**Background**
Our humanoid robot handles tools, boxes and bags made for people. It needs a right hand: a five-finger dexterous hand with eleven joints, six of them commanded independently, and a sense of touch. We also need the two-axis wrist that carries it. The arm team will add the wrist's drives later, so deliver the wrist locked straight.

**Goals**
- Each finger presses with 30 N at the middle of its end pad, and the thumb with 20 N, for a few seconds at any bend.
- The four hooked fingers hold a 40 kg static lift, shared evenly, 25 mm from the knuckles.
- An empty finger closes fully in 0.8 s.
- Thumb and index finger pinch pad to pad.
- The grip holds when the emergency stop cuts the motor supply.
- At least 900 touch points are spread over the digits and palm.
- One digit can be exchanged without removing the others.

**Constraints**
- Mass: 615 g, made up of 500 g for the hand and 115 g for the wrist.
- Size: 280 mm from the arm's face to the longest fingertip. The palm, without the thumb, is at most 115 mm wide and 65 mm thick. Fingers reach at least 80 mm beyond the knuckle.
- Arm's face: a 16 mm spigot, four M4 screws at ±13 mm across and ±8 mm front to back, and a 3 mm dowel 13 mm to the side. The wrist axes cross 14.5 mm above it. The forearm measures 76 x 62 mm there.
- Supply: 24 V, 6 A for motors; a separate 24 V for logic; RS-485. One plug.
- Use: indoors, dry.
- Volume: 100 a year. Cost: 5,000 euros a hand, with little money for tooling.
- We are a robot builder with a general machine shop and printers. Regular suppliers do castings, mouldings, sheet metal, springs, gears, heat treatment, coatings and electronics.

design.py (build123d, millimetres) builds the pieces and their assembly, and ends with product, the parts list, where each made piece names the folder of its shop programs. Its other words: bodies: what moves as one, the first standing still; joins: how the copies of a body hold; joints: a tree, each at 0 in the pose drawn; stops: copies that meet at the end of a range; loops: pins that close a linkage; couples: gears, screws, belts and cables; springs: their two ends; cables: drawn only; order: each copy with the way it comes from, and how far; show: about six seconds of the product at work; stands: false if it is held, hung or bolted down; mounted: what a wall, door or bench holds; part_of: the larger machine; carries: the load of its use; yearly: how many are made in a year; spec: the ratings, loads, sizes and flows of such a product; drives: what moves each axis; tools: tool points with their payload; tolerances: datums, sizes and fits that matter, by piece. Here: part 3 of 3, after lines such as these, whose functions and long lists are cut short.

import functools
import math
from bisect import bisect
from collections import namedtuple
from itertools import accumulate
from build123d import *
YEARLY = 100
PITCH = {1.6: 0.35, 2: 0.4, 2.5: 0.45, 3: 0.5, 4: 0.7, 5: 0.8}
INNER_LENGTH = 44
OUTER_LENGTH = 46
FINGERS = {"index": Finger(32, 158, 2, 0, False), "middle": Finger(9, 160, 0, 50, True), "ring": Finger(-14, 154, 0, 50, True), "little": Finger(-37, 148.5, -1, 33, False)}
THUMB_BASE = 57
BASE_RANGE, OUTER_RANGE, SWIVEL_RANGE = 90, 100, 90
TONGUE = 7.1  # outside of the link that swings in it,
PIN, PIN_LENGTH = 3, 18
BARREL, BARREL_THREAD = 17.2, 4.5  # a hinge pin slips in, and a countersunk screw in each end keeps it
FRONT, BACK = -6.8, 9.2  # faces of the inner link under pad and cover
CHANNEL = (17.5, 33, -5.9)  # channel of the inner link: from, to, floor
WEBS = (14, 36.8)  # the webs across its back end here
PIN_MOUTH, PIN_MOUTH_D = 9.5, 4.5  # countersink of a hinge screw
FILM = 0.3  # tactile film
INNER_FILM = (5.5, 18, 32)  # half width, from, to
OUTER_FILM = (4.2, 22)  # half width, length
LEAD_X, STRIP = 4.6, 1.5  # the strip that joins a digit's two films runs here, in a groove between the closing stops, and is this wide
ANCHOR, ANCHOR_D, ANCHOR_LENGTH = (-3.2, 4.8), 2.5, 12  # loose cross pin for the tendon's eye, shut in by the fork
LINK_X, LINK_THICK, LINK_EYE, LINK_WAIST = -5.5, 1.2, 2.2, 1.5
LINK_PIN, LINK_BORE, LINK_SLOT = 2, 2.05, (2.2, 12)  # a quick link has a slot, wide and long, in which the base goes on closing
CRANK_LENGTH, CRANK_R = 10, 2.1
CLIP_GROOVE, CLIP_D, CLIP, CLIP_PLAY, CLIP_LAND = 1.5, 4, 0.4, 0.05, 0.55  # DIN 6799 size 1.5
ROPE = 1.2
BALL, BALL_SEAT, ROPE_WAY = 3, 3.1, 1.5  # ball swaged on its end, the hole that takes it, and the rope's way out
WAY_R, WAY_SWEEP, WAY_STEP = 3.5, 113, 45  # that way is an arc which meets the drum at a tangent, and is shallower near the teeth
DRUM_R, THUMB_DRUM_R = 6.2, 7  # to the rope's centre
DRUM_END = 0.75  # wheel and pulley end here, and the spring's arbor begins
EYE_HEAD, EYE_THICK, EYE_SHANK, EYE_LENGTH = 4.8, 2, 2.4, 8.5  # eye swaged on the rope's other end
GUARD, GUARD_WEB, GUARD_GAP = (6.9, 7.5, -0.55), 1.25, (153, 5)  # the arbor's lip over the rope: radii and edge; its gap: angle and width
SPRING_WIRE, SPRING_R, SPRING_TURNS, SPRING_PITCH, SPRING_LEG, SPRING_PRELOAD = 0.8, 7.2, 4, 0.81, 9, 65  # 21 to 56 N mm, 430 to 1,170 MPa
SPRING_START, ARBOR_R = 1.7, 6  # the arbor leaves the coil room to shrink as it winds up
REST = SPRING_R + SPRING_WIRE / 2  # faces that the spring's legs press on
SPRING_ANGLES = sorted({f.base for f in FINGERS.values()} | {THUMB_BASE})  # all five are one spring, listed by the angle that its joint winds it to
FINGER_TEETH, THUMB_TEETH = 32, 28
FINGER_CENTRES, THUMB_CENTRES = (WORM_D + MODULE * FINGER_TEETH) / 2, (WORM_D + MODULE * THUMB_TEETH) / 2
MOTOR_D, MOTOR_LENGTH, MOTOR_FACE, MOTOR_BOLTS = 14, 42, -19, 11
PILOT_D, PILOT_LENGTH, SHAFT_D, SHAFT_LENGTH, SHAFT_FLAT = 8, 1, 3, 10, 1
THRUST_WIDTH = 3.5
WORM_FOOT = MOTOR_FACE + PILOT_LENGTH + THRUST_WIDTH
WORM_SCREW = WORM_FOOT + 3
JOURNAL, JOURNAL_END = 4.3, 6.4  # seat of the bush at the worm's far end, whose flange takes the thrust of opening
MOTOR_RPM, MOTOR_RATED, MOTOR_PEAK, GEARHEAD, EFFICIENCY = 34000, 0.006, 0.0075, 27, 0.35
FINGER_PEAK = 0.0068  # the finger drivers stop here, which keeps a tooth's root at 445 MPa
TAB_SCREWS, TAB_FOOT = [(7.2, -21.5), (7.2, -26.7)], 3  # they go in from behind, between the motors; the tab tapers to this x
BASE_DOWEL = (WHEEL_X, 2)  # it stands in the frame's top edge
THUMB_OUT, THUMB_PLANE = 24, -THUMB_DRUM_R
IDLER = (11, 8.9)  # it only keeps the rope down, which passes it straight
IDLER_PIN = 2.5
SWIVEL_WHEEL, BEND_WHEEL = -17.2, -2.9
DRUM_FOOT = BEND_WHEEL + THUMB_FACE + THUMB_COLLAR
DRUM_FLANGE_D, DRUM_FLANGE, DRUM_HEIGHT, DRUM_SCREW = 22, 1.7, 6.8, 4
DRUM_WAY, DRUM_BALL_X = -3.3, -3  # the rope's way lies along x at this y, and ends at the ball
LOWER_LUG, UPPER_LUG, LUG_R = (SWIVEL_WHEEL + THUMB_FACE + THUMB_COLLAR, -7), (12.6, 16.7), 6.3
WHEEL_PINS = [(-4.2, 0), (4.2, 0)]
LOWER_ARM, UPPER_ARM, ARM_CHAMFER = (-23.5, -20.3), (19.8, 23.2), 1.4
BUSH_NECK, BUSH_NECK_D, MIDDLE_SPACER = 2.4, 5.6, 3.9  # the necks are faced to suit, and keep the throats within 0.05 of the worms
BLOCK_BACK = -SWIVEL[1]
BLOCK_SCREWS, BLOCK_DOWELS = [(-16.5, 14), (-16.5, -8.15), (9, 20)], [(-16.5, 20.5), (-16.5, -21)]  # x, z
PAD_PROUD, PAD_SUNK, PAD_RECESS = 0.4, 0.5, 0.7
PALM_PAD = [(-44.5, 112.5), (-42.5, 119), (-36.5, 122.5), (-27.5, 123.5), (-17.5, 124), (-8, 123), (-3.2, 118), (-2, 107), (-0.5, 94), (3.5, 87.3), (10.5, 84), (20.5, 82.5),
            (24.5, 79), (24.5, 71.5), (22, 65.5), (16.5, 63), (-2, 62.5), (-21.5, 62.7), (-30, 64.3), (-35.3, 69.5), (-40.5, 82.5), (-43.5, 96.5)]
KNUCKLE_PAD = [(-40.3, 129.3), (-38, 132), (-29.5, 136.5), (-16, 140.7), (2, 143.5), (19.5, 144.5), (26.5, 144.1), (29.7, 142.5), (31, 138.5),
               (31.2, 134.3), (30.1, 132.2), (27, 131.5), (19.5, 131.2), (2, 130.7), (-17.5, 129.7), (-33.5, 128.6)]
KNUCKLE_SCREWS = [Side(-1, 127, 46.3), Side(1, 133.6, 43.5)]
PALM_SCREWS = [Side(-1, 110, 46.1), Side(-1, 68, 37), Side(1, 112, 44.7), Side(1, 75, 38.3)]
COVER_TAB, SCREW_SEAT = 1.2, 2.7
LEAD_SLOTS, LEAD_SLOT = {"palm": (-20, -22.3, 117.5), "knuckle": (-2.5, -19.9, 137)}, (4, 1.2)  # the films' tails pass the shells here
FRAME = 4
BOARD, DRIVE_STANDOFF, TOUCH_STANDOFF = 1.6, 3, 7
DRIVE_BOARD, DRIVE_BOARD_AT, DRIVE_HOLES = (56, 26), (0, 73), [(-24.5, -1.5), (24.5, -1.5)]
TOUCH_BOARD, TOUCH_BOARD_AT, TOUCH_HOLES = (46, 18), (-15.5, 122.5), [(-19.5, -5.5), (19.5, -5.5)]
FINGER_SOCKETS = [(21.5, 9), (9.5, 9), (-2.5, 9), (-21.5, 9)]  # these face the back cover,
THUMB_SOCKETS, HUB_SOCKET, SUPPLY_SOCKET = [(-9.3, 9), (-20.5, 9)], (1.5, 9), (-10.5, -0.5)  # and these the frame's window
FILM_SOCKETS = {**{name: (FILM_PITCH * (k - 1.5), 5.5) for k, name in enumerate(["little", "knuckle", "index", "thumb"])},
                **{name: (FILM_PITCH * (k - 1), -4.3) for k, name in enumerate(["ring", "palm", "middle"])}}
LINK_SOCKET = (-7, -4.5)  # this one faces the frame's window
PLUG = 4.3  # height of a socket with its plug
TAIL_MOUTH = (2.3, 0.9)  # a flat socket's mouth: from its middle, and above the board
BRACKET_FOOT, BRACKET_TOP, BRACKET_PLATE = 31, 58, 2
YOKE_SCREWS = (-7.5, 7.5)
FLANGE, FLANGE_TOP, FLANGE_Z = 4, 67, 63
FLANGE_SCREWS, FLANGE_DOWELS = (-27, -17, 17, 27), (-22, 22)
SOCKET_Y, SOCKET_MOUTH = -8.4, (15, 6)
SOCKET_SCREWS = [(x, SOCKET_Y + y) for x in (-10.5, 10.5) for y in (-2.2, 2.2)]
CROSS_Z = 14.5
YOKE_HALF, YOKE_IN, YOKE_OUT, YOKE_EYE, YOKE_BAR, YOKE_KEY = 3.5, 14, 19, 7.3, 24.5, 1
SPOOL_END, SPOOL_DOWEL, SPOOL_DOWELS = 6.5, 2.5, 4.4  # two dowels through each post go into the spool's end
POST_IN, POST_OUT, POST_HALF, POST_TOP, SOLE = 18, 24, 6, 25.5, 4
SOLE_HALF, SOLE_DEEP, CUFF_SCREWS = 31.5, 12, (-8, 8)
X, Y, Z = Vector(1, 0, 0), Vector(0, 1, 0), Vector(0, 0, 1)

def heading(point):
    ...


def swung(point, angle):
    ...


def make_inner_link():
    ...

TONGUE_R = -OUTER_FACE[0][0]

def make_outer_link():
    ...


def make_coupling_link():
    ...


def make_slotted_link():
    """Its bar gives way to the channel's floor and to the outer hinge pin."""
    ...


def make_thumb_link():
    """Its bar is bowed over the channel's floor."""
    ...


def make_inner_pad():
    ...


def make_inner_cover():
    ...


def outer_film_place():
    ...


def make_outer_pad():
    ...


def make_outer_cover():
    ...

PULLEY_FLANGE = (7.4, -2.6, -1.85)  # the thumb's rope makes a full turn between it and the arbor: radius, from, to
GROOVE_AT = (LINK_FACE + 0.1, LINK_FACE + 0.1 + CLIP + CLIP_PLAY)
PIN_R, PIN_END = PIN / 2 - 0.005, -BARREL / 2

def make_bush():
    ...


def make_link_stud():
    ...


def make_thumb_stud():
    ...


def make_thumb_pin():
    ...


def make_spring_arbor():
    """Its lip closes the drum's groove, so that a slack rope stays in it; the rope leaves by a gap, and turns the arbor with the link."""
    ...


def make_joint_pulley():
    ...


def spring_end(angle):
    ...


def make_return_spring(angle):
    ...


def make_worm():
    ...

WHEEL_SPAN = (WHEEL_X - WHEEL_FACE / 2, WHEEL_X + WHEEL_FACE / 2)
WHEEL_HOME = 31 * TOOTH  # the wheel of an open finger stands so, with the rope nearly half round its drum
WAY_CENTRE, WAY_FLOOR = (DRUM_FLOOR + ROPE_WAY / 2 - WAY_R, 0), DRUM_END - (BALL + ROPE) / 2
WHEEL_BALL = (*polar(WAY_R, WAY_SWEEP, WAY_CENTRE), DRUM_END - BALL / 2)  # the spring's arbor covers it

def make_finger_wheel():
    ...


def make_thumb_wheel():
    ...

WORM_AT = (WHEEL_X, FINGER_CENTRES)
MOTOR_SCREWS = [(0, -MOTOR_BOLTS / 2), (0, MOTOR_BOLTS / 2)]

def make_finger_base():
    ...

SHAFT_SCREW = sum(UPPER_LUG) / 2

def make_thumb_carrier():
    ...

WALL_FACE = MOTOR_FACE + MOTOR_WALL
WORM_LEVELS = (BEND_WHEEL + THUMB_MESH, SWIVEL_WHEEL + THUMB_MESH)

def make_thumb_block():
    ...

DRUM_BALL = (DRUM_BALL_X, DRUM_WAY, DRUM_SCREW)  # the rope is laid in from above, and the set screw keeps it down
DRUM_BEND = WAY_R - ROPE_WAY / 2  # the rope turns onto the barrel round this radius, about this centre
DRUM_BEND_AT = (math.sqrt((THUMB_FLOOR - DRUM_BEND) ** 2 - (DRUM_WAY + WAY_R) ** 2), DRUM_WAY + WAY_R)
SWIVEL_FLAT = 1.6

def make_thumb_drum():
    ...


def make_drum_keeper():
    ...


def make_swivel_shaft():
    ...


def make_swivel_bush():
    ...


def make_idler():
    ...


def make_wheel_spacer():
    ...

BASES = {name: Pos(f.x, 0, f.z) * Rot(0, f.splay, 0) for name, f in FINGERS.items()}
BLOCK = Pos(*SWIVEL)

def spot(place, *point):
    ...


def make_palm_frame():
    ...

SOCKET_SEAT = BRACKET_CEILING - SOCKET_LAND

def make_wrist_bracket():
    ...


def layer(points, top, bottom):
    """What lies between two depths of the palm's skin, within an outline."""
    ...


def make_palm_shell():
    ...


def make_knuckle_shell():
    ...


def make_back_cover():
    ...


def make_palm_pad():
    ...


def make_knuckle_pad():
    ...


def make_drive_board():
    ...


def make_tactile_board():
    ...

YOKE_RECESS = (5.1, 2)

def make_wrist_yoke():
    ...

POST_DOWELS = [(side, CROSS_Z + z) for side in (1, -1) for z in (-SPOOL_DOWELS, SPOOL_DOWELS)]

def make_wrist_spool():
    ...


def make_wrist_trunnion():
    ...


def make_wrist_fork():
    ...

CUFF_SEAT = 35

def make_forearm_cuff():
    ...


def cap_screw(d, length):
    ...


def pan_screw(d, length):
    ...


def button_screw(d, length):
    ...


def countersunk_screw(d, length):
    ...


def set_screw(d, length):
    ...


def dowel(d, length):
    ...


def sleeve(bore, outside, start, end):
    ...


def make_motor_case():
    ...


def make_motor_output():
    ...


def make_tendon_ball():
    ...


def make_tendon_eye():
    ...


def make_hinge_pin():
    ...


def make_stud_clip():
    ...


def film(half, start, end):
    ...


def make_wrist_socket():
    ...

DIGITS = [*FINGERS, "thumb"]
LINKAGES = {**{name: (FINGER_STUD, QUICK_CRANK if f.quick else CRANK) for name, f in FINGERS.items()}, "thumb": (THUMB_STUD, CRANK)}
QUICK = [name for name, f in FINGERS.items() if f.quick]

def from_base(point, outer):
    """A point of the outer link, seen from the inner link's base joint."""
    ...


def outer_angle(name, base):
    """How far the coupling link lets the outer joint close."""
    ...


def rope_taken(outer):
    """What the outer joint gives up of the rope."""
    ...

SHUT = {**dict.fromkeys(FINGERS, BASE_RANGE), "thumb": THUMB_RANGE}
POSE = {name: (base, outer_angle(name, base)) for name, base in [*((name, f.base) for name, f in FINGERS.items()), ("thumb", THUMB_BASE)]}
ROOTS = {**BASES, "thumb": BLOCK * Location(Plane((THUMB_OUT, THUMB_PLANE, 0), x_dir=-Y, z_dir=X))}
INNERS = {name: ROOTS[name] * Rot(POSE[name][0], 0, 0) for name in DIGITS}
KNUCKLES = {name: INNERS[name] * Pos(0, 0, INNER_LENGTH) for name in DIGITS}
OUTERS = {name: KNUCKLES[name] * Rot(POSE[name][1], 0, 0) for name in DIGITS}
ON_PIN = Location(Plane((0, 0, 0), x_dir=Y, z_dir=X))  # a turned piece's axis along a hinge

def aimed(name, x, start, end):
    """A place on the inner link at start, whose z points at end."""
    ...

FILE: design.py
STUDS = {name: swung(LINKAGES[name][0], -POSE[name][0]) for name in DIGITS}
LINKS = {name: aimed(name, LINK_X, STUDS[name], from_base(LINKAGES[name][1], POSE[name][1])) for name in DIGITS}
EYES = {name: aimed(name, 0, from_base(ANCHOR, POSE[name][1]), (-DRUM_R, 0)) * ON_PIN * Rot(0, 0, 90) for name in DIGITS}


def wound(name, shut=False):
    """How far a digit's drum stands from its stop: it winds up the rope of the base joint's angle, and what the outer joint gives up."""
    base, outer = (SHUT[name], OUTER_RANGE) if shut else POSE[name]
    return (base * DRUM_R + math.degrees(rope_taken(outer))) / (DRUM_R if name in FINGERS else THUMB_DRUM_R)


WHEELS = {name: BASES[name] * ON_PIN * Rot(0, 0, WHEEL_HOME + wound(name)) for name in FINGERS}
MOTORS = [*(place * Pos(*WORM_AT, 0) for place in BASES.values()), *(BLOCK * Location(Plane((0, THUMB_CENTRES, z), x_dir=-Z, z_dir=X)) for z in WORM_LEVELS)]
WORM_TURNS = [*(-FINGER_TEETH * wound(name) % 360 for name in FINGERS), 0, 0]
WORMS = [place * Rot(0, 0, turn - 90) for place, turn in zip(MOTORS, WORM_TURNS)]
BARRELS = [*BASES.values(), *KNUCKLES.values()]
PIN_ENDS = [*((place, side) for place in BARRELS for side in (1, -1)), (ROOTS["thumb"], -1)]
STUD_PLACES = {name: ROOTS[name] * Pos(0, *LINKAGES[name][0]) * ON_PIN for name in DIGITS}
BALLS = [*(place * Pos(*WHEEL_BALL) for place in WHEELS.values()), BLOCK * Pos(0, 0, DRUM_FOOT) * Pos(*DRUM_BALL)]
DRIVE_PLACE = Pos(DRIVE_BOARD_AT[0], FRAME + DRIVE_STANDOFF + BOARD, DRIVE_BOARD_AT[1]) * Rot(90, 0, 0)
TOUCH_PLACE = Pos(TOUCH_BOARD_AT[0], -TOUCH_STANDOFF, TOUCH_BOARD_AT[1]) * Rot(90, 0, 0)


def facing(at, way):
    """A place whose z points this way."""
    return Location(Plane(at, z_dir=way))


BUSHES = [*(place * facing((side * TONGUE, 0, 0), X * side) for place in [*INNERS.values(), *OUTERS.values()] for side in (1, -1)),
          *(place * facing((0, 0, JOURNAL), -Z) for place in MOTORS)]


def springs(angle):
    spring = make_return_spring(angle)
    return [ROOTS[name] * ON_PIN * spring for name in DIGITS if POSE[name][0] == angle]


def copies(piece, places):
    return [place * piece for place in places]


if __name__ == "__main__":
    assembly = Compound(children=[
        make_palm_frame(),  # Palm frame-1
        make_wrist_bracket(),  # Wrist bracket-1
        make_palm_shell(),  # Palm shell-1
        make_knuckle_shell(),  # Knuckle shell-1
        make_back_cover(),  # Back cover-1
        make_palm_pad(),  # Palm pad-1
        make_knuckle_pad(),  # Knuckle pad-1
        layer(PALM_PAD, PAD_SUNK, PAD_RECESS),  # Palm film-1
        layer(KNUCKLE_PAD, PAD_SUNK, PAD_RECESS),  # Knuckle film-1
        *copies(pan_screw(2, 6), [facing((s.way * (s.edge + SCREW_SEAT), FRAME / 2, s.z), X * s.way) for s in PALM_SCREWS + KNUCKLE_SCREWS]),  # Shell screw
        *copies(cap_screw(3, 8), [facing((x, -FLANGE, FLANGE_Z), -Y) for x in FLANGE_SCREWS]),  # Bracket screw
        *copies(dowel(3, 8), [facing((x, -FLANGE, FLANGE_Z), Y) for x in FLANGE_DOWELS]),  # Bracket dowel
        Pos(0, SOCKET_Y, BRACKET_TOP) * make_wrist_socket(),  # Wrist socket-1
        *copies(cap_screw(1.6, 6), [facing((x, y, SOCKET_SEAT), -Z) for x, y in SOCKET_SCREWS]),  # Socket screw
        DRIVE_PLACE * make_drive_board(),  # Drive board-1
        *copies(sleeve(2.2, 4, 0, DRIVE_STANDOFF), [DRIVE_PLACE * Pos(x, y, BOARD) for x, y in DRIVE_HOLES]),  # Short spacer
        *copies(pan_screw(2, 8), [DRIVE_PLACE * facing((x, y, 0), -Z) for x, y in DRIVE_HOLES]),  # Drive board screw
        TOUCH_PLACE * make_tactile_board(),  # Tactile board-1
        *copies(sleeve(2.2, 4, 0, TOUCH_STANDOFF), [TOUCH_PLACE * Pos(x, y, -TOUCH_STANDOFF) for x, y in TOUCH_HOLES]),  # Long spacer
        *copies(pan_screw(2, 12), [TOUCH_PLACE * Pos(x, y, BOARD) for x, y in TOUCH_HOLES]),  # Tactile board screw
        *copies(make_finger_base(), BASES.values()),  # Finger base
        *copies(cap_screw(2.5, 8), [place * facing((x, FRAME, z), Y) for place in BASES.values() for x, z in TAB_SCREWS]),  # Base screw
        *copies(dowel(2, 6), [place * Pos(*BASE_DOWEL, MOTOR_FACE - 3) for place in BASES.values()]),  # Base dowel
        *copies(make_motor_case(), MOTORS),  # Gear motor
        *copies(make_motor_output(), WORMS),  # Motor output
        *copies(cap_screw(1.6, 8), [place * Pos(x, y, WALL_FACE) for place in MOTORS for x, y in MOTOR_SCREWS]),  # Motor screw
        *copies(sleeve(SHAFT_D + 0.2, PILOT_D, 0, 1), [place * Pos(0, 0, WORM_FOOT - THRUST_WIDTH) for place in MOTORS]),  # Thrust bearing seat
        *copies(sleeve(SHAFT_D, PILOT_D - 0.2, 1, THRUST_WIDTH), [place * Pos(0, 0, WORM_FOOT - THRUST_WIDTH) for place in MOTORS]),  # Thrust bearing race
        *copies(make_worm(), WORMS),  # Worm
        *copies(set_screw(2, 2.5), [place * facing((SHAFT_FLAT + 2.5, 0, WORM_SCREW), X) for place in WORMS]),  # Worm set screw
        *copies(make_finger_wheel(), WHEELS.values()),  # Finger wheel
        *copies(make_tendon_ball(), BALLS),  # Tendon ball
        *copies(make_inner_link(), INNERS.values()),  # Inner link
        *copies(make_inner_cover(), INNERS.values()),  # Inner cover
        *copies(make_inner_pad(), INNERS.values()),  # Inner pad
        *copies(film(*INNER_FILM), [place * Pos(0, FRONT, 0) for place in INNERS.values()]),  # Inner film
        *copies(make_outer_link(), OUTERS.values()),  # Outer link
        *copies(make_outer_cover(), OUTERS.values()),  # Outer cover
        *copies(make_outer_pad(), OUTERS.values()),  # Outer pad
        *copies(film(OUTER_FILM[0], -OUTER_FILM[1] / 2, OUTER_FILM[1] / 2), [place * outer_film_place() for place in OUTERS.values()]),  # Outer film
        *copies(make_bush(), BUSHES),  # Bush
        *copies(make_hinge_pin(), [place * ON_PIN for place in BARRELS]),  # Hinge pin
        *copies(countersunk_screw(2, 4), [place * facing((side * PIN_MOUTH, 0, 0), X * side) for place, side in PIN_ENDS]),  # Hinge screw
        ROOTS["thumb"] * ON_PIN * make_thumb_pin(),  # Thumb pin-1
        ROOTS["thumb"] * ON_PIN * make_joint_pulley(),  # Joint pulley-1
        *copies(make_spring_arbor(), [place * ON_PIN * Rot(0, 0, GUARD_GAP[0]) for place in INNERS.values()]),  # Spring arbor
        *springs(0),  # Return spring 0
        *springs(33),  # Return spring 33
        *springs(50),  # Return spring 50
        *springs(57),  # Return spring 57
        *copies(make_coupling_link(), [LINKS[name] for name in FINGERS if name not in QUICK]),  # Coupling link
        *copies(make_slotted_link(), [LINKS[name] for name in QUICK]),  # Slotted link
        LINKS["thumb"] * make_thumb_link(),  # Thumb link-1
        *copies(make_link_stud(), [STUD_PLACES[name] for name in FINGERS]),  # Link stud
        STUD_PLACES["thumb"] * make_thumb_stud(),  # Thumb stud-1
        STUD_PLACES["thumb"] * Pos(0, 0, GROOVE_AT[1] - CLIP) * make_stud_clip(),  # Stud clip-1
        *copies(dowel(LINK_PIN, CRANK_LENGTH), [OUTERS[name] * facing((-TONGUE + 0.1 if name in QUICK else LINK_X, *LINKAGES[name][1]), X) for name in DIGITS]),  # Crank pin
        *copies(dowel(ANCHOR_D, ANCHOR_LENGTH), [place * facing((-ANCHOR_LENGTH / 2, *ANCHOR), X) for place in OUTERS.values()]),  # Anchor pin
        *copies(make_tendon_eye(), EYES.values()),  # Tendon eye
        BLOCK * make_thumb_block(),  # Thumb block-1
        *copies(countersunk_screw(3, 8), [BLOCK * facing((x, BLOCK_BACK + FRAME, z), Y) for x, z in BLOCK_SCREWS]),  # Block screw
        *copies(dowel(2.5, 8), [BLOCK * facing((x, BLOCK_BACK - 4, z), Y) for x, z in BLOCK_DOWELS]),  # Block dowel
        *copies(make_swivel_bush(), [BLOCK * facing((0, 0, UPPER_ARM[0]), -Z), BLOCK * facing((0, 0, LOWER_ARM[1]), Z)]),  # Swivel bush
        BLOCK * make_thumb_carrier(),  # Thumb carrier-1
        BLOCK * make_swivel_shaft(),  # Swivel shaft-1
        BLOCK * facing((0, -SWIVEL_FLAT - 4, SHAFT_SCREW), -Y) * set_screw(2, 4),  # Shaft set screw-1
        *copies(make_thumb_wheel(), [BLOCK * Pos(0, 0, z) for z in (BEND_WHEEL, SWIVEL_WHEEL)]),  # Thumb wheel
        *copies(dowel(2, 6), [BLOCK * Pos(x, y, z - 3) for z in (DRUM_FOOT, LOWER_LUG[0]) for x, y in WHEEL_PINS]),  # Wheel dowel
        BLOCK * Pos(0, 0, DRUM_FOOT) * make_thumb_drum(),  # Thumb drum-1
        BLOCK * Pos(0, 0, DRUM_FOOT) * make_drum_keeper(),  # Drum keeper-1
        BLOCK * facing((0, DRUM_WAY - ROPE / 2 - 2.5, DRUM_FOOT + DRUM_SCREW), -Y) * set_screw(2.5, 2.5),  # Drum screw-1
        BLOCK * Pos(0, 0, BEND_WHEEL - MIDDLE_SPACER) * make_wheel_spacer(),  # Wheel spacer-1
        BLOCK * facing((IDLER[0], THUMB_PLANE, IDLER[1]), Y) * make_idler(),  # Idler-1
        BLOCK * facing((IDLER[0], THUMB_PLANE - PIN_LENGTH / 2, IDLER[1]), Y) * dowel(IDLER_PIN, PIN_LENGTH),  # Idler pin-1
        make_wrist_yoke(),  # Wrist yoke-1
        *copies(cap_screw(4, 16), [facing((0, y, YOKE_BAR), -Z) for y in YOKE_SCREWS]),  # Yoke screw
        Pos(0, 0, CROSS_Z) * Rot(0, 90, 0) * make_wrist_spool(),  # Wrist spool-1
        facing((0, 0, CROSS_Z), Y) * make_wrist_trunnion(),  # Wrist trunnion-1
        *copies(button_screw(5, 10), [facing((0, side * (YOKE_OUT - YOKE_RECESS[1]), CROSS_Z), Y * side) for side in (1, -1)]),  # Trunnion screw
        make_wrist_fork(),  # Wrist fork-1
        *copies(cap_screw(4, 12), [facing((side * POST_OUT, 0, CROSS_Z), X * side) for side in (1, -1)]),  # Spool screw
        *copies(dowel(SPOOL_DOWEL, 10), [facing((side * (POST_OUT - 0.2), 0, z), X * -side) for side, z in POST_DOWELS]),  # Spool dowel
        *copies(make_forearm_cuff(), [Rot(0, 0, 0), Rot(0, 0, 180)]),  # Forearm cuff
        *copies(pan_screw(2, 6), [facing((side * CUFF_SEAT, y, SOLE / 2), X * side) for side in (1, -1) for y in CUFF_SCREWS]),  # Cuff screw
    ])


# ---------------------------------------------------------------- product

def way(place, *direction):
    return tuple((place * Pos(*direction)).position - place.position)


def named(piece, *numbers):
    return [f"{piece}-{n}" for n in numbers]


def put(names, source=None, travel=30):
    return {"put": [names] if isinstance(names, str) else names, **({"from": tuple(source), "travel": travel} if source else {})}


def spring_name(name):
    angle = POSE[name][0]
    return f"Return spring {angle}-{[other for other in DIGITS if POSE[other][0] == angle].index(name) + 1}"


def link_name(name):
    if name == "thumb":
        return "Thumb link-1"
    alike = [other for other in FINGERS if (other in QUICK) == (name in QUICK)]
    return f"{'Slotted' if name in QUICK else 'Coupling'} link-{alike.index(name) + 1}"


def made(folder, material, finish):
    return {"folder": folder, "material": material, "finish": finish}


def bought(name, **more):
    return {"bought": name, **more}


def tapped(d, points, start, end):
    return [{"male": False, "d": d, "pitch": PITCH[d], "from": [x, y, start], "to": [x, y, end]} for x, y in points]


ALLOY, BLACK, GREY, NYLON, RUBBER = "aluminium 7075-T6", "#1b1c1e anodised aluminium", "#55575b anodised aluminium", "#232426 plastic", "#141415 rubber"
MOTOR = f"brushless planetary gear motor 14 mm, 24 V 1 A, {GEARHEAD}:1, {MOTOR_RPM // GEARHEAD} rpm, with its own driver and encoder"
THRUST = "thrust ball bearing F3-8M 3 x 8 x 3.5"
DIGIT_FLEX = f"tactile sensor flex in one piece: films of 60 and 80 points joined by a strip {STRIP} wide, with one scanning chip on one four-way 0.5 mm tail, 3.3 V, I2C"
pieces = {
    **{name: made(name.lower().replace(" ", "_"), material, finish) for material, finish, names in [
        (ALLOY, BLACK, ["Palm frame", "Wrist bracket", "Finger base", "Inner link", "Outer link", "Thumb block",
                        "Wrist yoke", "Wrist fork", "Wrist spool", "Wrist trunnion", "Joint pulley", "Idler"]),
        (ALLOY, GREY, ["Thumb carrier", "Thumb drum", "Drum keeper", "Wheel spacer"]),
        ("PA12", NYLON, ["Palm shell", "Knuckle shell", "Back cover", "Inner cover", "Outer cover", "Forearm cuff"]),
        ("rubber NBR", RUBBER, ["Palm pad", "Knuckle pad", "Inner pad", "Outer pad"]),
        ("phosphor bronze", "phosphor bronze", ["Bush", "Swivel bush"]),
        ("case-hardening steel 16MnCr5", "#4c4d50 phosphated steel", ["Finger wheel", "Thumb wheel"]),
        ("case-hardening steel 16MnCr5", "polished steel", ["Worm"]),
        ("alloy steel 42CrMo4", "blackened steel", ["Swivel shaft", "Thumb pin", "Link stud", "Thumb stud"]),
        ("acetal (POM)", "black plastic", ["Spring arbor"]),
        ("spring steel", "blackened steel", ["Coupling link", "Slotted link", "Thumb link", *(f"Return spring {angle}" for angle in SPRING_ANGLES)]),
        ("FR4", "green plastic", ["Drive board", "Tactile board"])] for name in names},
    "Gear motor": bought(MOTOR, finish="steel", grams=27, threads=tapped(1.6, MOTOR_SCREWS, MOTOR_FACE, MOTOR_FACE - 4)),
    "Motor output": bought(MOTOR, finish="steel", grams=1),
    "Thrust bearing seat": bought(THRUST, finish="steel", grams=0.3), "Thrust bearing race": bought(THRUST, finish="steel", grams=0.5),
    **{name: bought(f"tactile sensor film, {points} points, with its scanning chip on a four-way 0.5 mm tail, 3.3 V, I2C", finish="#b8741a plastic", material="PET", grams=grams)
       for name, points, grams in [("Palm film", 238, 1), ("Knuckle film", 80, 0.3)]},
    **{name: bought(DIGIT_FLEX, finish="#b8741a plastic", material="PET", grams=0.1) for name in ("Inner film", "Outer film")},
    "Tendon eye": bought("swaged eye terminal for 1.2 mm wire rope, bore 2.6, shank 2.4 x 6", finish="stainless steel", grams=0.5),
    "Tendon ball": bought("swaged ball end 3 mm for 1.2 mm wire rope", finish="stainless steel", grams=0.1),
    "Wrist socket": bought("keyed panel socket, 7 ways, 24 V 5 A a pin, with lead", finish="black plastic",
                           grams=2.5, threads=tapped(1.6, [(x, y - SOCKET_Y) for x, y in SOCKET_SCREWS], 0, 4)),
    "Short spacer": bought("round spacer M2 x 3, bore 2.2, outside 4, nylon", finish="white plastic", material="PA6"),
    "Long spacer": bought("round spacer M2 x 7, bore 2.2, outside 4, nylon", finish="white plastic", material="PA6"),
    "Hinge pin": bought("hardened pivot barrel 3 h6 x 17.2, stainless steel, tapped M2 at both ends", finish="steel", grams=0.7,
                        threads=[t for side in (1, -1) for t in tapped(2, [(0, 0)], side * BARREL / 2, side * (BARREL / 2 - BARREL_THREAD))]),
    **{name: bought(f"hardened dowel pin {d} m6 x {length}, steel, ISO 8734", finish="steel") for name, d, length in [
        ("Idler pin", IDLER_PIN, PIN_LENGTH), ("Anchor pin", ANCHOR_D, ANCHOR_LENGTH), ("Crank pin", LINK_PIN, CRANK_LENGTH), ("Spool dowel", SPOOL_DOWEL, 10)]},
    "Bracket dowel": bought("ISO2338 3x8"), "Block dowel": bought("ISO2338 2.5x8"), "Wheel dowel": bought("ISO2338 2x6"), "Base dowel": bought("ISO2338 2x6"),
    "Stud clip": bought(f"DIN6799 {CLIP_GROOVE}", finish="blackened steel", flexible=True),
    # Every screw in metal goes in with threadlocker. Worms, wheels, pins and bushes take a plain lithium grease without PTFE or moly,
    # which keeps the worms' friction at rest above 0.1, so that they lock
    **{name: bought(size, finish="blackened steel") for name, size in {
        "Shell screw": "ISO7045 M2x6", "Cuff screw": "ISO7045 M2x6", "Drive board screw": "ISO7045 M2x8",
        "Tactile board screw": "ISO7045 M2x12", "Bracket screw": "ISO4762 M3x8", "Socket screw": "ISO4762 M1.6x6", "Hinge screw": "ISO10642 M2x4",
        "Base screw": "ISO4762 M2.5x8", "Motor screw": "ISO4762 M1.6x8", "Yoke screw": "ISO4762 M4x16", "Spool screw": "ISO4762 M4x12",
        "Trunnion screw": "ISO7380 M5x10", "Block screw": "ISO10642 M3x8",
        "Worm set screw": "ISO4026 M2x2.5", "Shaft set screw": "ISO4026 M2x4", "Drum screw": "ISO4026 M2.5x2.5"}.items()},
}

pieces["Thumb pin"]["threads"] = tapped(2, [(0, 0)], PIN_END, PIN_END + BARREL_THREAD)

bodies = {"palm": ["Palm frame-1"]}
joins, joints, stops, loops, couples, drives, tools, torsion, order = ([] for _ in range(9))


def hinge(name, on, moves, place, axis, span=None, **more):
    joints.append({"name": name, "type": "hinge", "on": on, "moves": moves, "at": tuple(place.position), "axis": way(place, *axis), **({"range": span} if span else {}), **more})


def worm_drive(m, name, joint, ratio, **more):
    """Motor m with its worm; ratio: turns of the worm for one of the joint. Gives the steps that fit it."""
    place, parts = MOTORS[m - 1], [f"{piece}-{m}" for piece in ("Motor output", "Thrust bearing race", "Worm", "Worm set screw")]
    bodies[f"{name} worm"] = parts
    hinge(f"{name} worm", "palm", f"{name} worm", place, (0, 0, 1))
    gearing = GEARHEAD * ratio
    drives.append({"joint": joint, "by": [f"Gear motor-{m}", f"Motor output-{m}"], "rated": round(MOTOR_RATED * gearing * EFFICIENCY, 2),
                   "peak": round((FINGER_PEAK if m <= len(FINGERS) else MOTOR_PEAK) * gearing * EFFICIENCY, 2), "speed": round(6 * MOTOR_RPM / gearing), **more})
    bush, up = f"Bush-{4 * len(DIGITS) + m}", way(place, 0, 0, 1)
    joins.append([bush, f"Finger base-{m}" if m <= len(FINGERS) else "Thumb block-1", "press"])
    return [put(bush, way(place, 0, 0, -1), 30),
            {"group": f"{name} motor", "steps": [put([f"Gear motor-{m}", f"Motor output-{m}"]), put([f"Thrust bearing seat-{m}", f"Thrust bearing race-{m}"], up, 12),
                    put(f"Worm-{m}", up, 10), put(f"Worm set screw-{m}", way(WORMS[m - 1], 1, 0, 0), 6)]},
            put(f"@{name} motor", way(place, 0, 0, -1)), put(named("Motor screw", 2 * m - 1, 2 * m), up, 35)]


# A digit's torque and speed are listed as means over its range. The middle and ring fingers are stronger and slower than that while their tips
# curl, and once a tip is on its stop its base has 1.81 N m rated
def winding(name):
    """Turns of a digit's drum for one of its base joint, over the whole range."""
    return wound(name, shut=True) / SHUT[name]


def winder(joint, name, place, axis, stop, swivel=0):
    """The joint of a digit's drum, which opens onto its stop."""
    ratio = wound(name) / POSE[name][0] if POSE[name][0] else winding(name)
    hinge(joint, "palm", joint, place, axis, [-wound(name), max(ratio, winding(name)) * SHUT[name] + swivel - wound(name)])
    couples.append({"follows": joint, "drive": f"{name} base", "ratio": ratio, "cable": True})
    stops.append({"joint": joint, "at": -wound(name), "between": stop})


def link_group(kind, n, name, place, bushes, more=()):
    """A link with its bushes."""
    link = f"{kind} link-{n}"
    bodies[f"{name} {kind.lower()}"] = [link, f"{kind} cover-{n}", f"{kind} pad-{n}", f"{kind} film-{n}", *bushes]
    joins.extend([*([bush, link, "press"] for bush in bushes), *([f"{kind} {piece}-{n}", link, "glue"] for piece in ("film", "pad", "cover"))])
    return {"group": f"{name} {kind.lower()} link", "steps": [put(link), put(bushes[0], way(place, 1, 0, 0), 6), put(bushes[1], way(place, -1, 0, 0), 6), *more]}


def hinge_pin(place, body):
    """The steps that fit a barrel and its two screws."""
    k = BARRELS.index(place) + 1
    bodies[body] += [f"Hinge pin-{k}", *named("Hinge screw", 2 * k - 1, 2 * k)]
    return [put(f"Hinge pin-{k}", way(place, 1, 0, 0), 25), put(f"Hinge screw-{2 * k - 1}", way(place, 1, 0, 0), 8), put(f"Hinge screw-{2 * k}", way(place, -1, 0, 0), 8)]


THUMB_PIN_SCREW = f"Hinge screw-{len(PIN_ENDS)}"

def digit(n, name, root, holder):
    """Both links of digit n on the body root, with spring and coupling link. Gives the steps that fit them."""
    (base, outer), (stud, crank), inner, tip = POSE[name], LINKAGES[name], f"{name} inner", f"{name} outer"
    link, spring, across, against = link_name(name), spring_name(name), way(ROOTS[name], 1, 0, 0), way(ROOTS[name], -1, 0, 0)
    inner_link = link_group("Inner", n, name, INNERS[name], named("Bush", 2 * n - 1, 2 * n))
    outer_link = link_group("Outer", n, name, OUTERS[name], named("Bush", 2 * n + 9, 2 * n + 10),
                            [put(f"Tendon eye-{n}", way(EYES[name], 1, 0, 0), 12), put(f"Anchor pin-{n}", across, 16),
                             put(link, way(LINKS[name], 0, 0, -1), 15), put(f"Crank pin-{n}", against if name in QUICK else across, 16)])
    stud_name = f"Link stud-{n}" if name in FINGERS else "Thumb stud-1"
    bodies[root] += [spring, stud_name]
    bodies[inner].append(f"Spring arbor-{n}")
    bodies[tip] += [f"Anchor pin-{n}", f"Crank pin-{n}"]
    bodies[f"{name} link"], bodies[f"{name} eye"] = [link], [f"Tendon eye-{n}"]
    joins.extend([[stud_name, holder, "press"], [f"Crank pin-{n}", f"Outer link-{n}", "press"]])
    torsion.append({"copy": spring, "from": [root, spot(ROOTS[name], SPRING_START, SPRING_R, -SPRING_LEG)], "to": [inner, spot(INNERS[name], spring_end(base), SPRING_R, SPRING_LEG)]})
    hinge(f"{name} base", root, inner, ROOTS[name], (1, 0, 0), [-base, SHUT[name] - base], **({"after": {f"{name} outer": -outer}} if name in QUICK else {}))
    hinge(f"{name} outer", inner, tip, KNUCKLES[name], (1, 0, 0), [-outer, OUTER_RANGE - outer],
          **({"after": {f"{name} base": BASE_RANGE - base}, "holds_by": [link, stud_name]} if name in QUICK else {}))  # the rope draws the slot's end against the stud
    hinge(f"{name} link", tip, f"{name} link", OUTERS[name] * Pos(LINK_X + LINK_THICK / 2, *crank), (1, 0, 0))
    hinge(f"{name} eye", tip, f"{name} eye", EYES[name], (0, 0, 1))
    couples.append({"follows": f"{name} eye", "drive": f"{name} outer", "ratio": -1, "cable": True})  # the rope keeps the eye in line
    loops.append({"between": [f"{name} link", root], "at": spot(ROOTS[name], LINK_X + LINK_THICK / 2, *stud), "axis": across,
                  **({"type": "slot", "along": way(LINKS[name], 0, 0, 1)} if name in QUICK else {})})
    stops.extend([*({"joint": f"{name} base", "at": at - base, "between": [f"Inner link-{n}", holder]} for at in ((0, BASE_RANGE) if name in FINGERS else (0,))),
                  *({"joint": f"{name} outer", "at": at - outer, "between": [f"Outer link-{n}", f"Inner link-{n}"]} for at in (0, OUTER_RANGE))])
    payload = 3.06 if name in FINGERS else 2  # 30 N a finger
    tools.append({"on": f"Outer link-{n}", "at": spot(OUTERS[name], 0, -7, OUTER_LENGTH / 2), "payload_kg": payload})
    over_floor = way(INNERS[name], 0, CHANNEL[2] + LINK_EYE + 0.3 - STUDS[name][0], CHANNEL[0] - 1.5 - STUDS[name][1])  # the coupling link is threaded through the channel
    return [{"group": f"{name} spring", "steps": [put(f"Spring arbor-{n}"), put(spring, across, 8)]},
            {"group": f"{name} drum", "steps": [*([put(f"Finger wheel-{n}"), put(f"Tendon ball-{n}", across, 6)] if name in FINGERS else [put("Joint pulley-1")]),
                                                put(f"@{name} spring", across, 10)]},
            put(f"@{name} drum", way(ROOTS[name], 0, -1, 0) if name in FINGERS else way(ROOTS[name], 0, 0, 1)),
            inner_link, put(f"@{name} inner link", way(INNERS[name], 0, 0, 1)),
            *(hinge_pin(ROOTS[name], root) if name in FINGERS else [put("Thumb pin-1", across, 25), put(THUMB_PIN_SCREW, against, 8)]),
            outer_link, {"put": [f"@{name} outer link"], "path": [over_floor, way(INNERS[name], 0, 0, INNER_LENGTH)]},
            *hinge_pin(KNUCKLES[name], inner), put(stud_name, against, 8), *([] if name in FINGERS else [put("Stud clip-1", way(ROOTS[name], 0, -1, 0), 12)]),
            put([f"Inner film-{n}", f"Outer film-{n}"], way(INNERS[name] * Rot(outer / 2, 0, 0), 0, -1, 0), 6),  # its strip is tucked into the inner link
            put(f"Inner pad-{n}", way(INNERS[name], 0, -1, 0), 15), put(f"Outer pad-{n}", way(OUTERS[name], 0, -1, 1), 15),
            put(f"Inner cover-{n}", way(INNERS[name], 0, 1, 0), 15), put(f"Outer cover-{n}", way(OUTERS[name], 0, 1, 0), 15)]


# To change it, the six shell screws free the shells. A finger is unplugged, and lifts off its dowel with its motor after two screws from behind;
# the thumb comes out once its shaft is pushed up. Boards and the other digits stay. On the bench both hinge pins are unscrewed: the anchor
# pin slides out, and the arbor or the keeper lifts off the ball. Films, pads and covers stay on their links.
# Thumb block first: its screws lie under the finger motors.
order += [put("Palm frame-1"),
          {"group": "thumb drive", "steps": [put("Thumb block-1"), put("Swivel bush-1", -Z, 5), put("Swivel bush-2", Z, 5),
                                             *worm_drive(5, "thumb bend", "thumb base", THUMB_TEETH * winding("thumb"), **{"with": "thumb swivel"}),
                                             *worm_drive(6, "thumb swivel", "thumb swivel", THUMB_TEETH), put(named("Block dowel", 1, 2), Y, 10)]},
          put("@thumb drive", -Y), put(named("Block screw", 1, 2, 3), Y, 12)]
for n, name in enumerate(FINGERS, 1):
    steps = [put(f"Finger base-{n}"), *worm_drive(n, name, f"{name} base", FINGER_TEETH * winding(name)), *digit(n, name, "palm", f"Finger base-{n}")]
    bodies[f"{name} wheel"] = [f"Finger wheel-{n}", f"Tendon ball-{n}"]
    winder(f"{name} wheel", name, BASES[name], (1, 0, 0), [f"Finger wheel-{n}", f"Finger base-{n}"])
    couples.append({"follows": f"{name} worm", "drive": f"{name} wheel", "ratio": -FINGER_TEETH, "between": [f"Worm-{n}", f"Finger wheel-{n}"]})
    joins.append([f"Base dowel-{n}", "Palm frame-1", "press"])
    up = way(BASES[name], 0, 0, 1)
    order += [put(f"Base dowel-{n}", up, 10), {"group": f"{name} finger", "steps": steps}, put(f"@{name} finger", up, 70), put(named("Base screw", 2 * n - 1, 2 * n), Y, 25)]

bodies["carrier"] = ["Thumb carrier-1", "Swivel shaft-1", "Shaft set screw-1", "Thumb wheel-2", "Thumb pin-1", THUMB_PIN_SCREW, "Stud clip-1",
                     "Drum keeper-1", "Idler-1", "Idler pin-1", *named("Wheel dowel", 3, 4)]
bodies["thumb drum"] = ["Thumb drum-1", "Thumb wheel-1", "Wheel spacer-1", "Tendon ball-5", "Drum screw-1", *named("Wheel dowel", 1, 2)]
hinge("thumb swivel", "palm", "carrier", BLOCK, (0, 0, -1), [0, SWIVEL_RANGE])
winder("thumb drum", "thumb", BLOCK, (0, 0, -1), ["Thumb drum-1", "Thumb block-1"], SWIVEL_RANGE)  # it also turns with the swivel
stops += [{"joint": "thumb swivel", "at": at, "between": ["Thumb carrier-1", "Thumb block-1"]} for at in (0, SWIVEL_RANGE)]
thumb = [put("Thumb carrier-1"), put(named("Wheel dowel", 3, 4), -Z, 10), put("Thumb wheel-2", -Z, 10), put("Idler-1", X), put("Idler pin-1", -Y, 25),
         {"group": "drum", "steps": [put("Thumb wheel-1"), put("Wheel spacer-1", -Z, 10), put(named("Wheel dowel", 1, 2), Z, 10), put("Thumb drum-1", Z, 10),
                                     put("Tendon ball-5", Z, 8), put("Drum screw-1", -Y, 10), put("Drum keeper-1", Z, 10)]},
         put("@drum", -X, 25), *digit(5, "thumb", "carrier", "Thumb carrier-1")]
bodies["thumb inner"].append("Joint pulley-1")
couples += [{"follows": "thumb swivel worm", "drive": "thumb swivel", "ratio": -THUMB_TEETH, "between": ["Worm-6", "Thumb wheel-2"]},
            {"follows": "thumb bend worm", "drive": "thumb drum", "ratio": -THUMB_TEETH, "between": ["Worm-5", "Thumb wheel-1"]}]
joins += [*([f"{piece}-{n}", "Thumb block-1", "press"] for piece in ("Swivel bush", "Block dowel") for n in (1, 2)),
          *([f"Bracket dowel-{n}", "Wrist bracket-1", "press"] for n in (1, 2)), ["Idler pin-1", "Thumb carrier-1", "press"], ["Wrist trunnion-1", "Wrist spool-1", "press"],
          ["Wheel spacer-1", "Thumb wheel-1", "glue"], *([f"Spool dowel-{n}", "Wrist fork-1", "press"] for n in (1, 2, 3, 4)),
          *([f"Wheel dowel-{n}", "Thumb drum-1" if n < 3 else "Thumb carrier-1", "press"] for n in (1, 2, 3, 4)),
          ["Palm film-1", "Palm shell-1", "glue"], ["Palm pad-1", "Palm film-1", "glue"],
          ["Knuckle film-1", "Knuckle shell-1", "glue"], ["Knuckle pad-1", "Knuckle film-1", "glue"]]
order += [{"group": "bracket", "steps": [put("Wrist bracket-1"), put(named("Bracket dowel", 1, 2), Y, 12), put("Wrist socket-1", Z, 15),
                                         put(named("Socket screw", 1, 2, 3, 4), -Z), put("Wrist yoke-1", -Z, 10), put(named("Yoke screw", 1, 2), -Z, 35)]},
          put("@bracket", -Y, 20), put(named("Bracket screw", 1, 2, 3, 4), -Y, 15),
          put(named("Short spacer", 1, 2), Y, 10), put("Drive board-1", Y, 20), put(named("Drive board screw", 1, 2), Y, 15),
          put(named("Long spacer", 1, 2), -Y, 10), put("Tactile board-1", -Y, 20), put(named("Tactile board screw", 1, 2), -Y, 15),
          {"group": "palm front", "steps": [put("Palm shell-1"), put("Palm film-1", -Y, 15), put("Palm pad-1", -Y, 15)]},
          put("@palm front", -Y, 45),  # for service it comes off over the thumb, once that is straight and swivelled forward
          {"group": "thumb", "steps": thumb}, put("@thumb", -Y, 40), put("Swivel shaft-1", Z, 50), put("Shaft set screw-1", -Y, 15),
          {"group": "knuckle front", "steps": [put("Knuckle shell-1"), put("Knuckle film-1", -Y, 15), put("Knuckle pad-1", -Y, 15)]},
          put("@knuckle front", -Y, 80), put("Back cover-1", Y, 40), put(named("Shell screw", 1, 2, 5), -X, 15), put(named("Shell screw", 3, 4, 6), X, 15),
          {"group": "cross", "steps": [put("Wrist spool-1"), put("Wrist trunnion-1", Y)]}, put("@cross", -Z, 20), put("Trunnion screw-1", Y, 15), put("Trunnion screw-2", -Y, 15),
          put("Wrist fork-1", -Z), put(named("Spool dowel", 1, 2), X, 15), put(named("Spool dowel", 3, 4), -X, 15), put("Spool screw-1", X, 15), put("Spool screw-2", -X, 15),
          put("Forearm cuff-1", X, 40), put("Forearm cuff-2", -X, 40), put(named("Cuff screw", 1, 2), X, 12), put(named("Cuff screw", 3, 4), -X, 12)]


def run(d, finish, *stations):
    """A cable through (body, place, points) stations."""
    return {"d": d, "finish": finish, "through": [[body, spot(place, *p[:3]), *([way(place, *p[3])] if len(p) > 3 else [])] for body, place, points in stations for p in points]}


def wrap(radius, start, end, x0=0.0, x1=0.0):
    """An arc of rope or lead about x, from one angle to another; 0 is the back and 180 the pad side."""
    count, turn = max(round(abs(end - start) / 50), 1), math.copysign(1, end - start)
    angles = [math.radians(start + (end - start) * k / count) for k in range(count + 1)]
    return [(x0 + (x1 - x0) * k / count, radius * math.cos(a), radius * math.sin(a), (0, -turn * math.sin(a), turn * math.cos(a))) for k, a in enumerate(angles)]


def coiled(radius, start, end, z0, z1, centre=(0, 0)):
    """An arc of rope about z."""
    return [(centre[0] + u, centre[1] + v, z, (du, dv, 0)) for z, u, v, (_, du, dv) in wrap(radius, start, end, z0, z1)]


def tendon_end(name):
    """Straight through the inner link, into the shank of the eye."""
    return [(f"{name} eye", EYES[name], [(EYE_LENGTH, 0, 0, (-1, 0, 0))]), (f"{name} outer", EYES[name], [(EYE_HEAD / 2, 0, 0)])]


def tail(name):
    """A film's tail, down into its socket."""
    (x, y), (mouth, height) = FILM_SOCKETS[name], TAIL_MOUTH
    return "palm", TOUCH_PLACE, [(x, y + mouth + 1, BOARD + height, (0, -1, 0)), (x, y + mouth, BOARD + height, (0, -1, 0))]


def socket(place, at, under=False, leaving=False):
    """Where a lead meets its plug on a board."""
    return "palm", place, [(*at, -PLUG if under else BOARD + PLUG, (0, 0, 1 if under != leaving else -1))]


def free(*points):
    """A stretch of lead inside the palm."""
    return "palm", Location(), points


# Tendons: one rope pulls both joints of a digit shut, and the coupling link holds the outer joint to the base's angle. The spring opens the
#          base, and through the link the tip. A digit that is pushed shut gives way; the arbors' lips and the thumb's keeper hold its slack rope.
#          A finger's outer pad presses with 31 N when straight and 45 N half shut, an eighth more at peak; the thumb's with 24 to 40 N.
#          The drive board counts each rope's closings, and refuses a new grip beyond a number that the bending test has still to set.
# Homing:  only after the whole arm has been switched off, and when the host asks for it. At a fifth of the current the thumb's drum and then the
#          fingers' wheels unwind until their lugs land and their encoders stand still; then the swivel runs onto its stop at 0. No digit shuts,
#          so none can meet another. The ropes are prestretched, and the slack that each has at its stop is measured when it is fitted, and stored.
# Supply:  from the arm by the wrist socket, with RS-485: 24 V, 6 A peak, for the motors, through the arm's stop contact to the drive board's 7 A fuse;
#          and 24 V, 0.1 A, that the stop leaves on, to a 0.5 A fuse and the step-down converter.
#          3.3 V, 0.3 A, from that converter, for controller, encoders, tactile board and films. A TVS array at the inlet guards both bus lines.
# Motors:  each of the six has its own driver, limited to 1 A, and a finger's to 6.8 mN m. A seven-way flat lead brings it 24 V from a 1.5 A fuse, 3.3 V for its encoder, speed
#          and direction, and takes back its encoder and its current, which a shunt on the drive board measures as the grip force.
# Touch:   a four-way I2C lead joins the boards. The two films of a digit are one flex with one tail, which has a loop of slack for each joint:
#          seven tails for seven sockets. Each palm film's tail has a loop long enough to plug it in while its shell is held off.
# Stop:    the robot's stop button cuts the motors' 24 V; the worms then hold the grip, so there are no brakes. Controller and encoders stay
#          on
STEEL, RIBBON, FLEX = "stainless steel", (0.8, "black rubber"), (0.2, "black plastic")
cables = []
ROPE_X, INLET_X = (WHEEL_SPAN[1] + DRUM_END) / 2, PULLEY_FLANGE[2] + ROPE / 2
for name, f in FINGERS.items():
    bend, wrapped = WAY_R - (ROPE_WAY - ROPE) / 2, WHEEL_HOME + wound(name) - f.base
    way_out = coiled(bend, WAY_SWEEP, WAY_STEP, WHEEL_BALL[2], ROPE_X, WAY_CENTRE) + coiled(bend, WAY_STEP, 0, ROPE_X, ROPE_X, WAY_CENTRE)[1:]
    cables.append(run(ROPE, STEEL, (f"{name} wheel", WHEELS[name], way_out), (f"{name} inner", INNERS[name], wrap(DRUM_R, wrapped, 180, ROPE_X, ROPE_X)[1:]), *tendon_end(name)))
leaves, round_pulley = heading(DRUM_BEND_AT), wrap(DRUM_R, 180, THUMB_BASE - 180, INLET_X, ROPE_X)
cables.append(run(ROPE, STEEL, ("thumb drum", BLOCK * Pos(0, 0, DRUM_FOOT), [(*DRUM_BALL, (1, 0, 0)), *coiled(DRUM_BEND + ROPE / 2, -90, leaves, DRUM_SCREW, DRUM_SCREW, DRUM_BEND_AT),
                                                                           *coiled(THUMB_DRUM_R, leaves, 90, DRUM_SCREW, DRUM_SCREW)[1:]]),
                  ("carrier", BLOCK, coiled(THUMB_DRUM_R, 195, 270, DRUM_R + 0.4, DRUM_R)),
                  ("carrier", ROOTS["thumb"], round_pulley[:-1]), ("thumb inner", ROOTS["thumb"], round_pulley[-1:]), *tendon_end("thumb")))
cables += [run(1.4, RIBBON[1], free((0, SOCKET_Y, BRACKET_TOP + 5, (0, 0, 1)), (-7, -8, 71.5)), socket(DRIVE_PLACE, SUPPLY_SOCKET)),
           run(*RIBBON, socket(DRIVE_PLACE, HUB_SOCKET, leaving=True), free((2, 0.8, 85), (-3, 2, 93), (-20, 2, 111)), socket(TOUCH_PLACE, LINK_SOCKET, under=True))]
for place, at in zip(MOTORS, FINGER_SOCKETS + THUMB_SOCKETS):
    outlet, behind = (0, 3.5, MOTOR_FACE - MOTOR_LENGTH), at in FINGER_SOCKETS
    x, y, z = spot(place, *outlet)
    loop = [((x + at[0]) / 2, 16.5, max(z - 9, 83))] if behind else [(x - 4.5, y, z - 5), (x - 2.5, y, 80.5), (at[0] - 6, -3.5, 80)]
    cables.append(run(*RIBBON, ("palm", place, [(*outlet, (0, 0, -1))]), free(*loop), socket(DRIVE_PLACE, at, behind)))
x, y, z = LEAD_SLOTS["palm"]
cables.append(run(*FLEX, free((x, y, z, (0, 1, 0)), (x, y + 2.2, z, (0, 1, 0)), (x - 6, y + 4, z), (x - 13, y + 5, z + 1.5, (0, 0, 1)), (x - 6, y + 4.5, z + 3), (x + 17, y + 4, z + 3),
                               (x + 19, y + 6, z + 3, (0, 1, 0)), (x + 11, y + 9.5, z + 5.5)), tail("palm")))
x, y, z = LEAD_SLOTS["knuckle"]
cables.append(run(*FLEX, free((x, y, z, (0, 1, 0)), (x, y + 2.2, z, (0, 1, 0)), (x, y + 4.5, z - 6), (x - 10, y + 4, z - 9.5), (x - 28, y + 5, z - 9.5), (x - 30, y + 6, z - 7.5, (0, 0, 1)),
                               (x - 27, y + 7, z - 4.5), (x - 20.5, y + 8.5, z - 4)), tail("knuckle")))
GROOVE_Y = FILM / 2 - TONGUE_R
for name in DIGITS:
    inner, film_y, down = f"{name} inner", FRONT - FILM / 2, (0, 0, -1)
    cables.append(run(*FLEX, (f"{name} outer", OUTERS[name], [(OUTER_FILM[0] - STRIP / 2, -5.35, 15, down), *((LEAD_X, GROOVE_Y, z, down) for z in (10, 3.5)), (LEAD_X, -4, 0)]),
                      (inner, INNERS[name], [(LEAD_X - 0.6, -2, 37), (3.5, 2, 31, down)]), (inner, INNERS[name] * Pos(3.5, -1, 25), wrap(3, 0, -180)),
                      (inner, INNERS[name] * Pos(2.6, film_y + 1.1, INNER_FILM[2] + 0.6), wrap(1.1, 0, 180)), (inner, INNERS[name], [(2.6, film_y, INNER_FILM[2], down)])))
    above_socket = spot(TOUCH_PLACE, *FILM_SOCKETS[name], 0)[0]
    if name == "thumb":
        to_board = [("carrier", BLOCK, [(15.3, -9.5, 3), (14.5, -9.5, -0.5, down), (13, -9.5, -2), (11.5, -9.5, -0.5, (0, 0, 1)), (8, -9.5, 6.2), (3.5, -9.2, 11), (-1, -6.5, 11.8)]),
                    ("palm", BLOCK, [(-9, -1, 11.8), (-17, 1.5, 14), (-21, 3, 19), (-21.5, 5.5, 24)]), free((above_socket + 2, -10.5, 133))]
    else:
        to_board = [("palm", ROOTS[name], [(2.5, -6, -11)]), ("palm", ROOTS[name] * Pos(2.5, -7.2, -15.7), wrap(1.2, 0, -180)),
                    ("palm", ROOTS[name] * Pos(2.5, -9.6, -14.9), wrap(1.2, 0, 180)),
                    free((FINGERS[name].x + 2.5, -12, min(FINGERS[name].z - 16.5, 133.3)), *([(above_socket + 3, -12, 132.8)] if name == "index" else []),
                         *([(above_socket, -12, 124.5, down)] if FILM_SOCKETS[name][1] < 0 else []))]
    cables.append(run(*FLEX, (inner, INNERS[name], [(2.5, film_y, INNER_FILM[1], down), (2.5, film_y, WEBS[0] - 1, down), (2.5, -REST - 0.5, 1.5)]), *to_board, tail(name)))


def posture(seconds, swivel, **angles):
    """The rope draws a quick finger's tip in until its slot or its stop holds it."""
    tips = {f"{name} outer": outer_angle(name, angles[name]) - POSE[name][1] for name in QUICK if name in angles}
    return {"move": {**{f"{name} base": angle - POSE[name][0] for name, angle in angles.items()}, **tips, "thumb swivel": swivel}, "seconds": seconds}


product = {
    "name": "Eleven-axis cable-driven dexterous hand", "yearly": YEARLY, "pieces": pieces, "bodies": bodies, "joins": joins,
    "joints": joints, "stops": stops, "loops": loops, "couples": couples, "drives": drives, "tools": tools,
    "springs": torsion, "cables": cables, "order": order,
    "show": [posture(0.8, 0, **dict.fromkeys(FINGERS, 78), thumb=30),  # fist
             posture(1.2, 0, **dict.fromkeys(DIGITS, 0)),  # open
             posture(0.95, SWIVEL_RANGE, thumb=15),  # the thumb comes round
             posture(1, 80, index=50, thumb=42),  # pinch, pad on pad
             posture(0.8, 30, **dict.fromkeys(DIGITS, 5)),
             posture(1.2, 10, **dict.fromkeys(FINGERS, 78), thumb=40),  # power grip
             posture(0.95, 0, **{name: base for name, (base, _) in POSE.items()})],
    "carries": [{"on": named("Inner link", 1, 2, 3, 4), "newtons": 392, "way": [0, 0, 1]}],
    # The spool is screwed between the fork's posts, and their dowel holes are drilled and reamed through both in one jig. The spool's are then
    # eased to a slip fit, and the two stay a pair
    "tolerances": {"together": [["Wrist fork", "Wrist spool"]]},
    "stands": False, "mounted": ["Wrist fork-1"], "part_of": "humanoid robot's arm",
    "spec": {"grams": 615, "volts": 24},  # 500 g for the hand, and an estimated 115 g for the arm's wrist: bracket, yoke, cross, fork and cuff
}
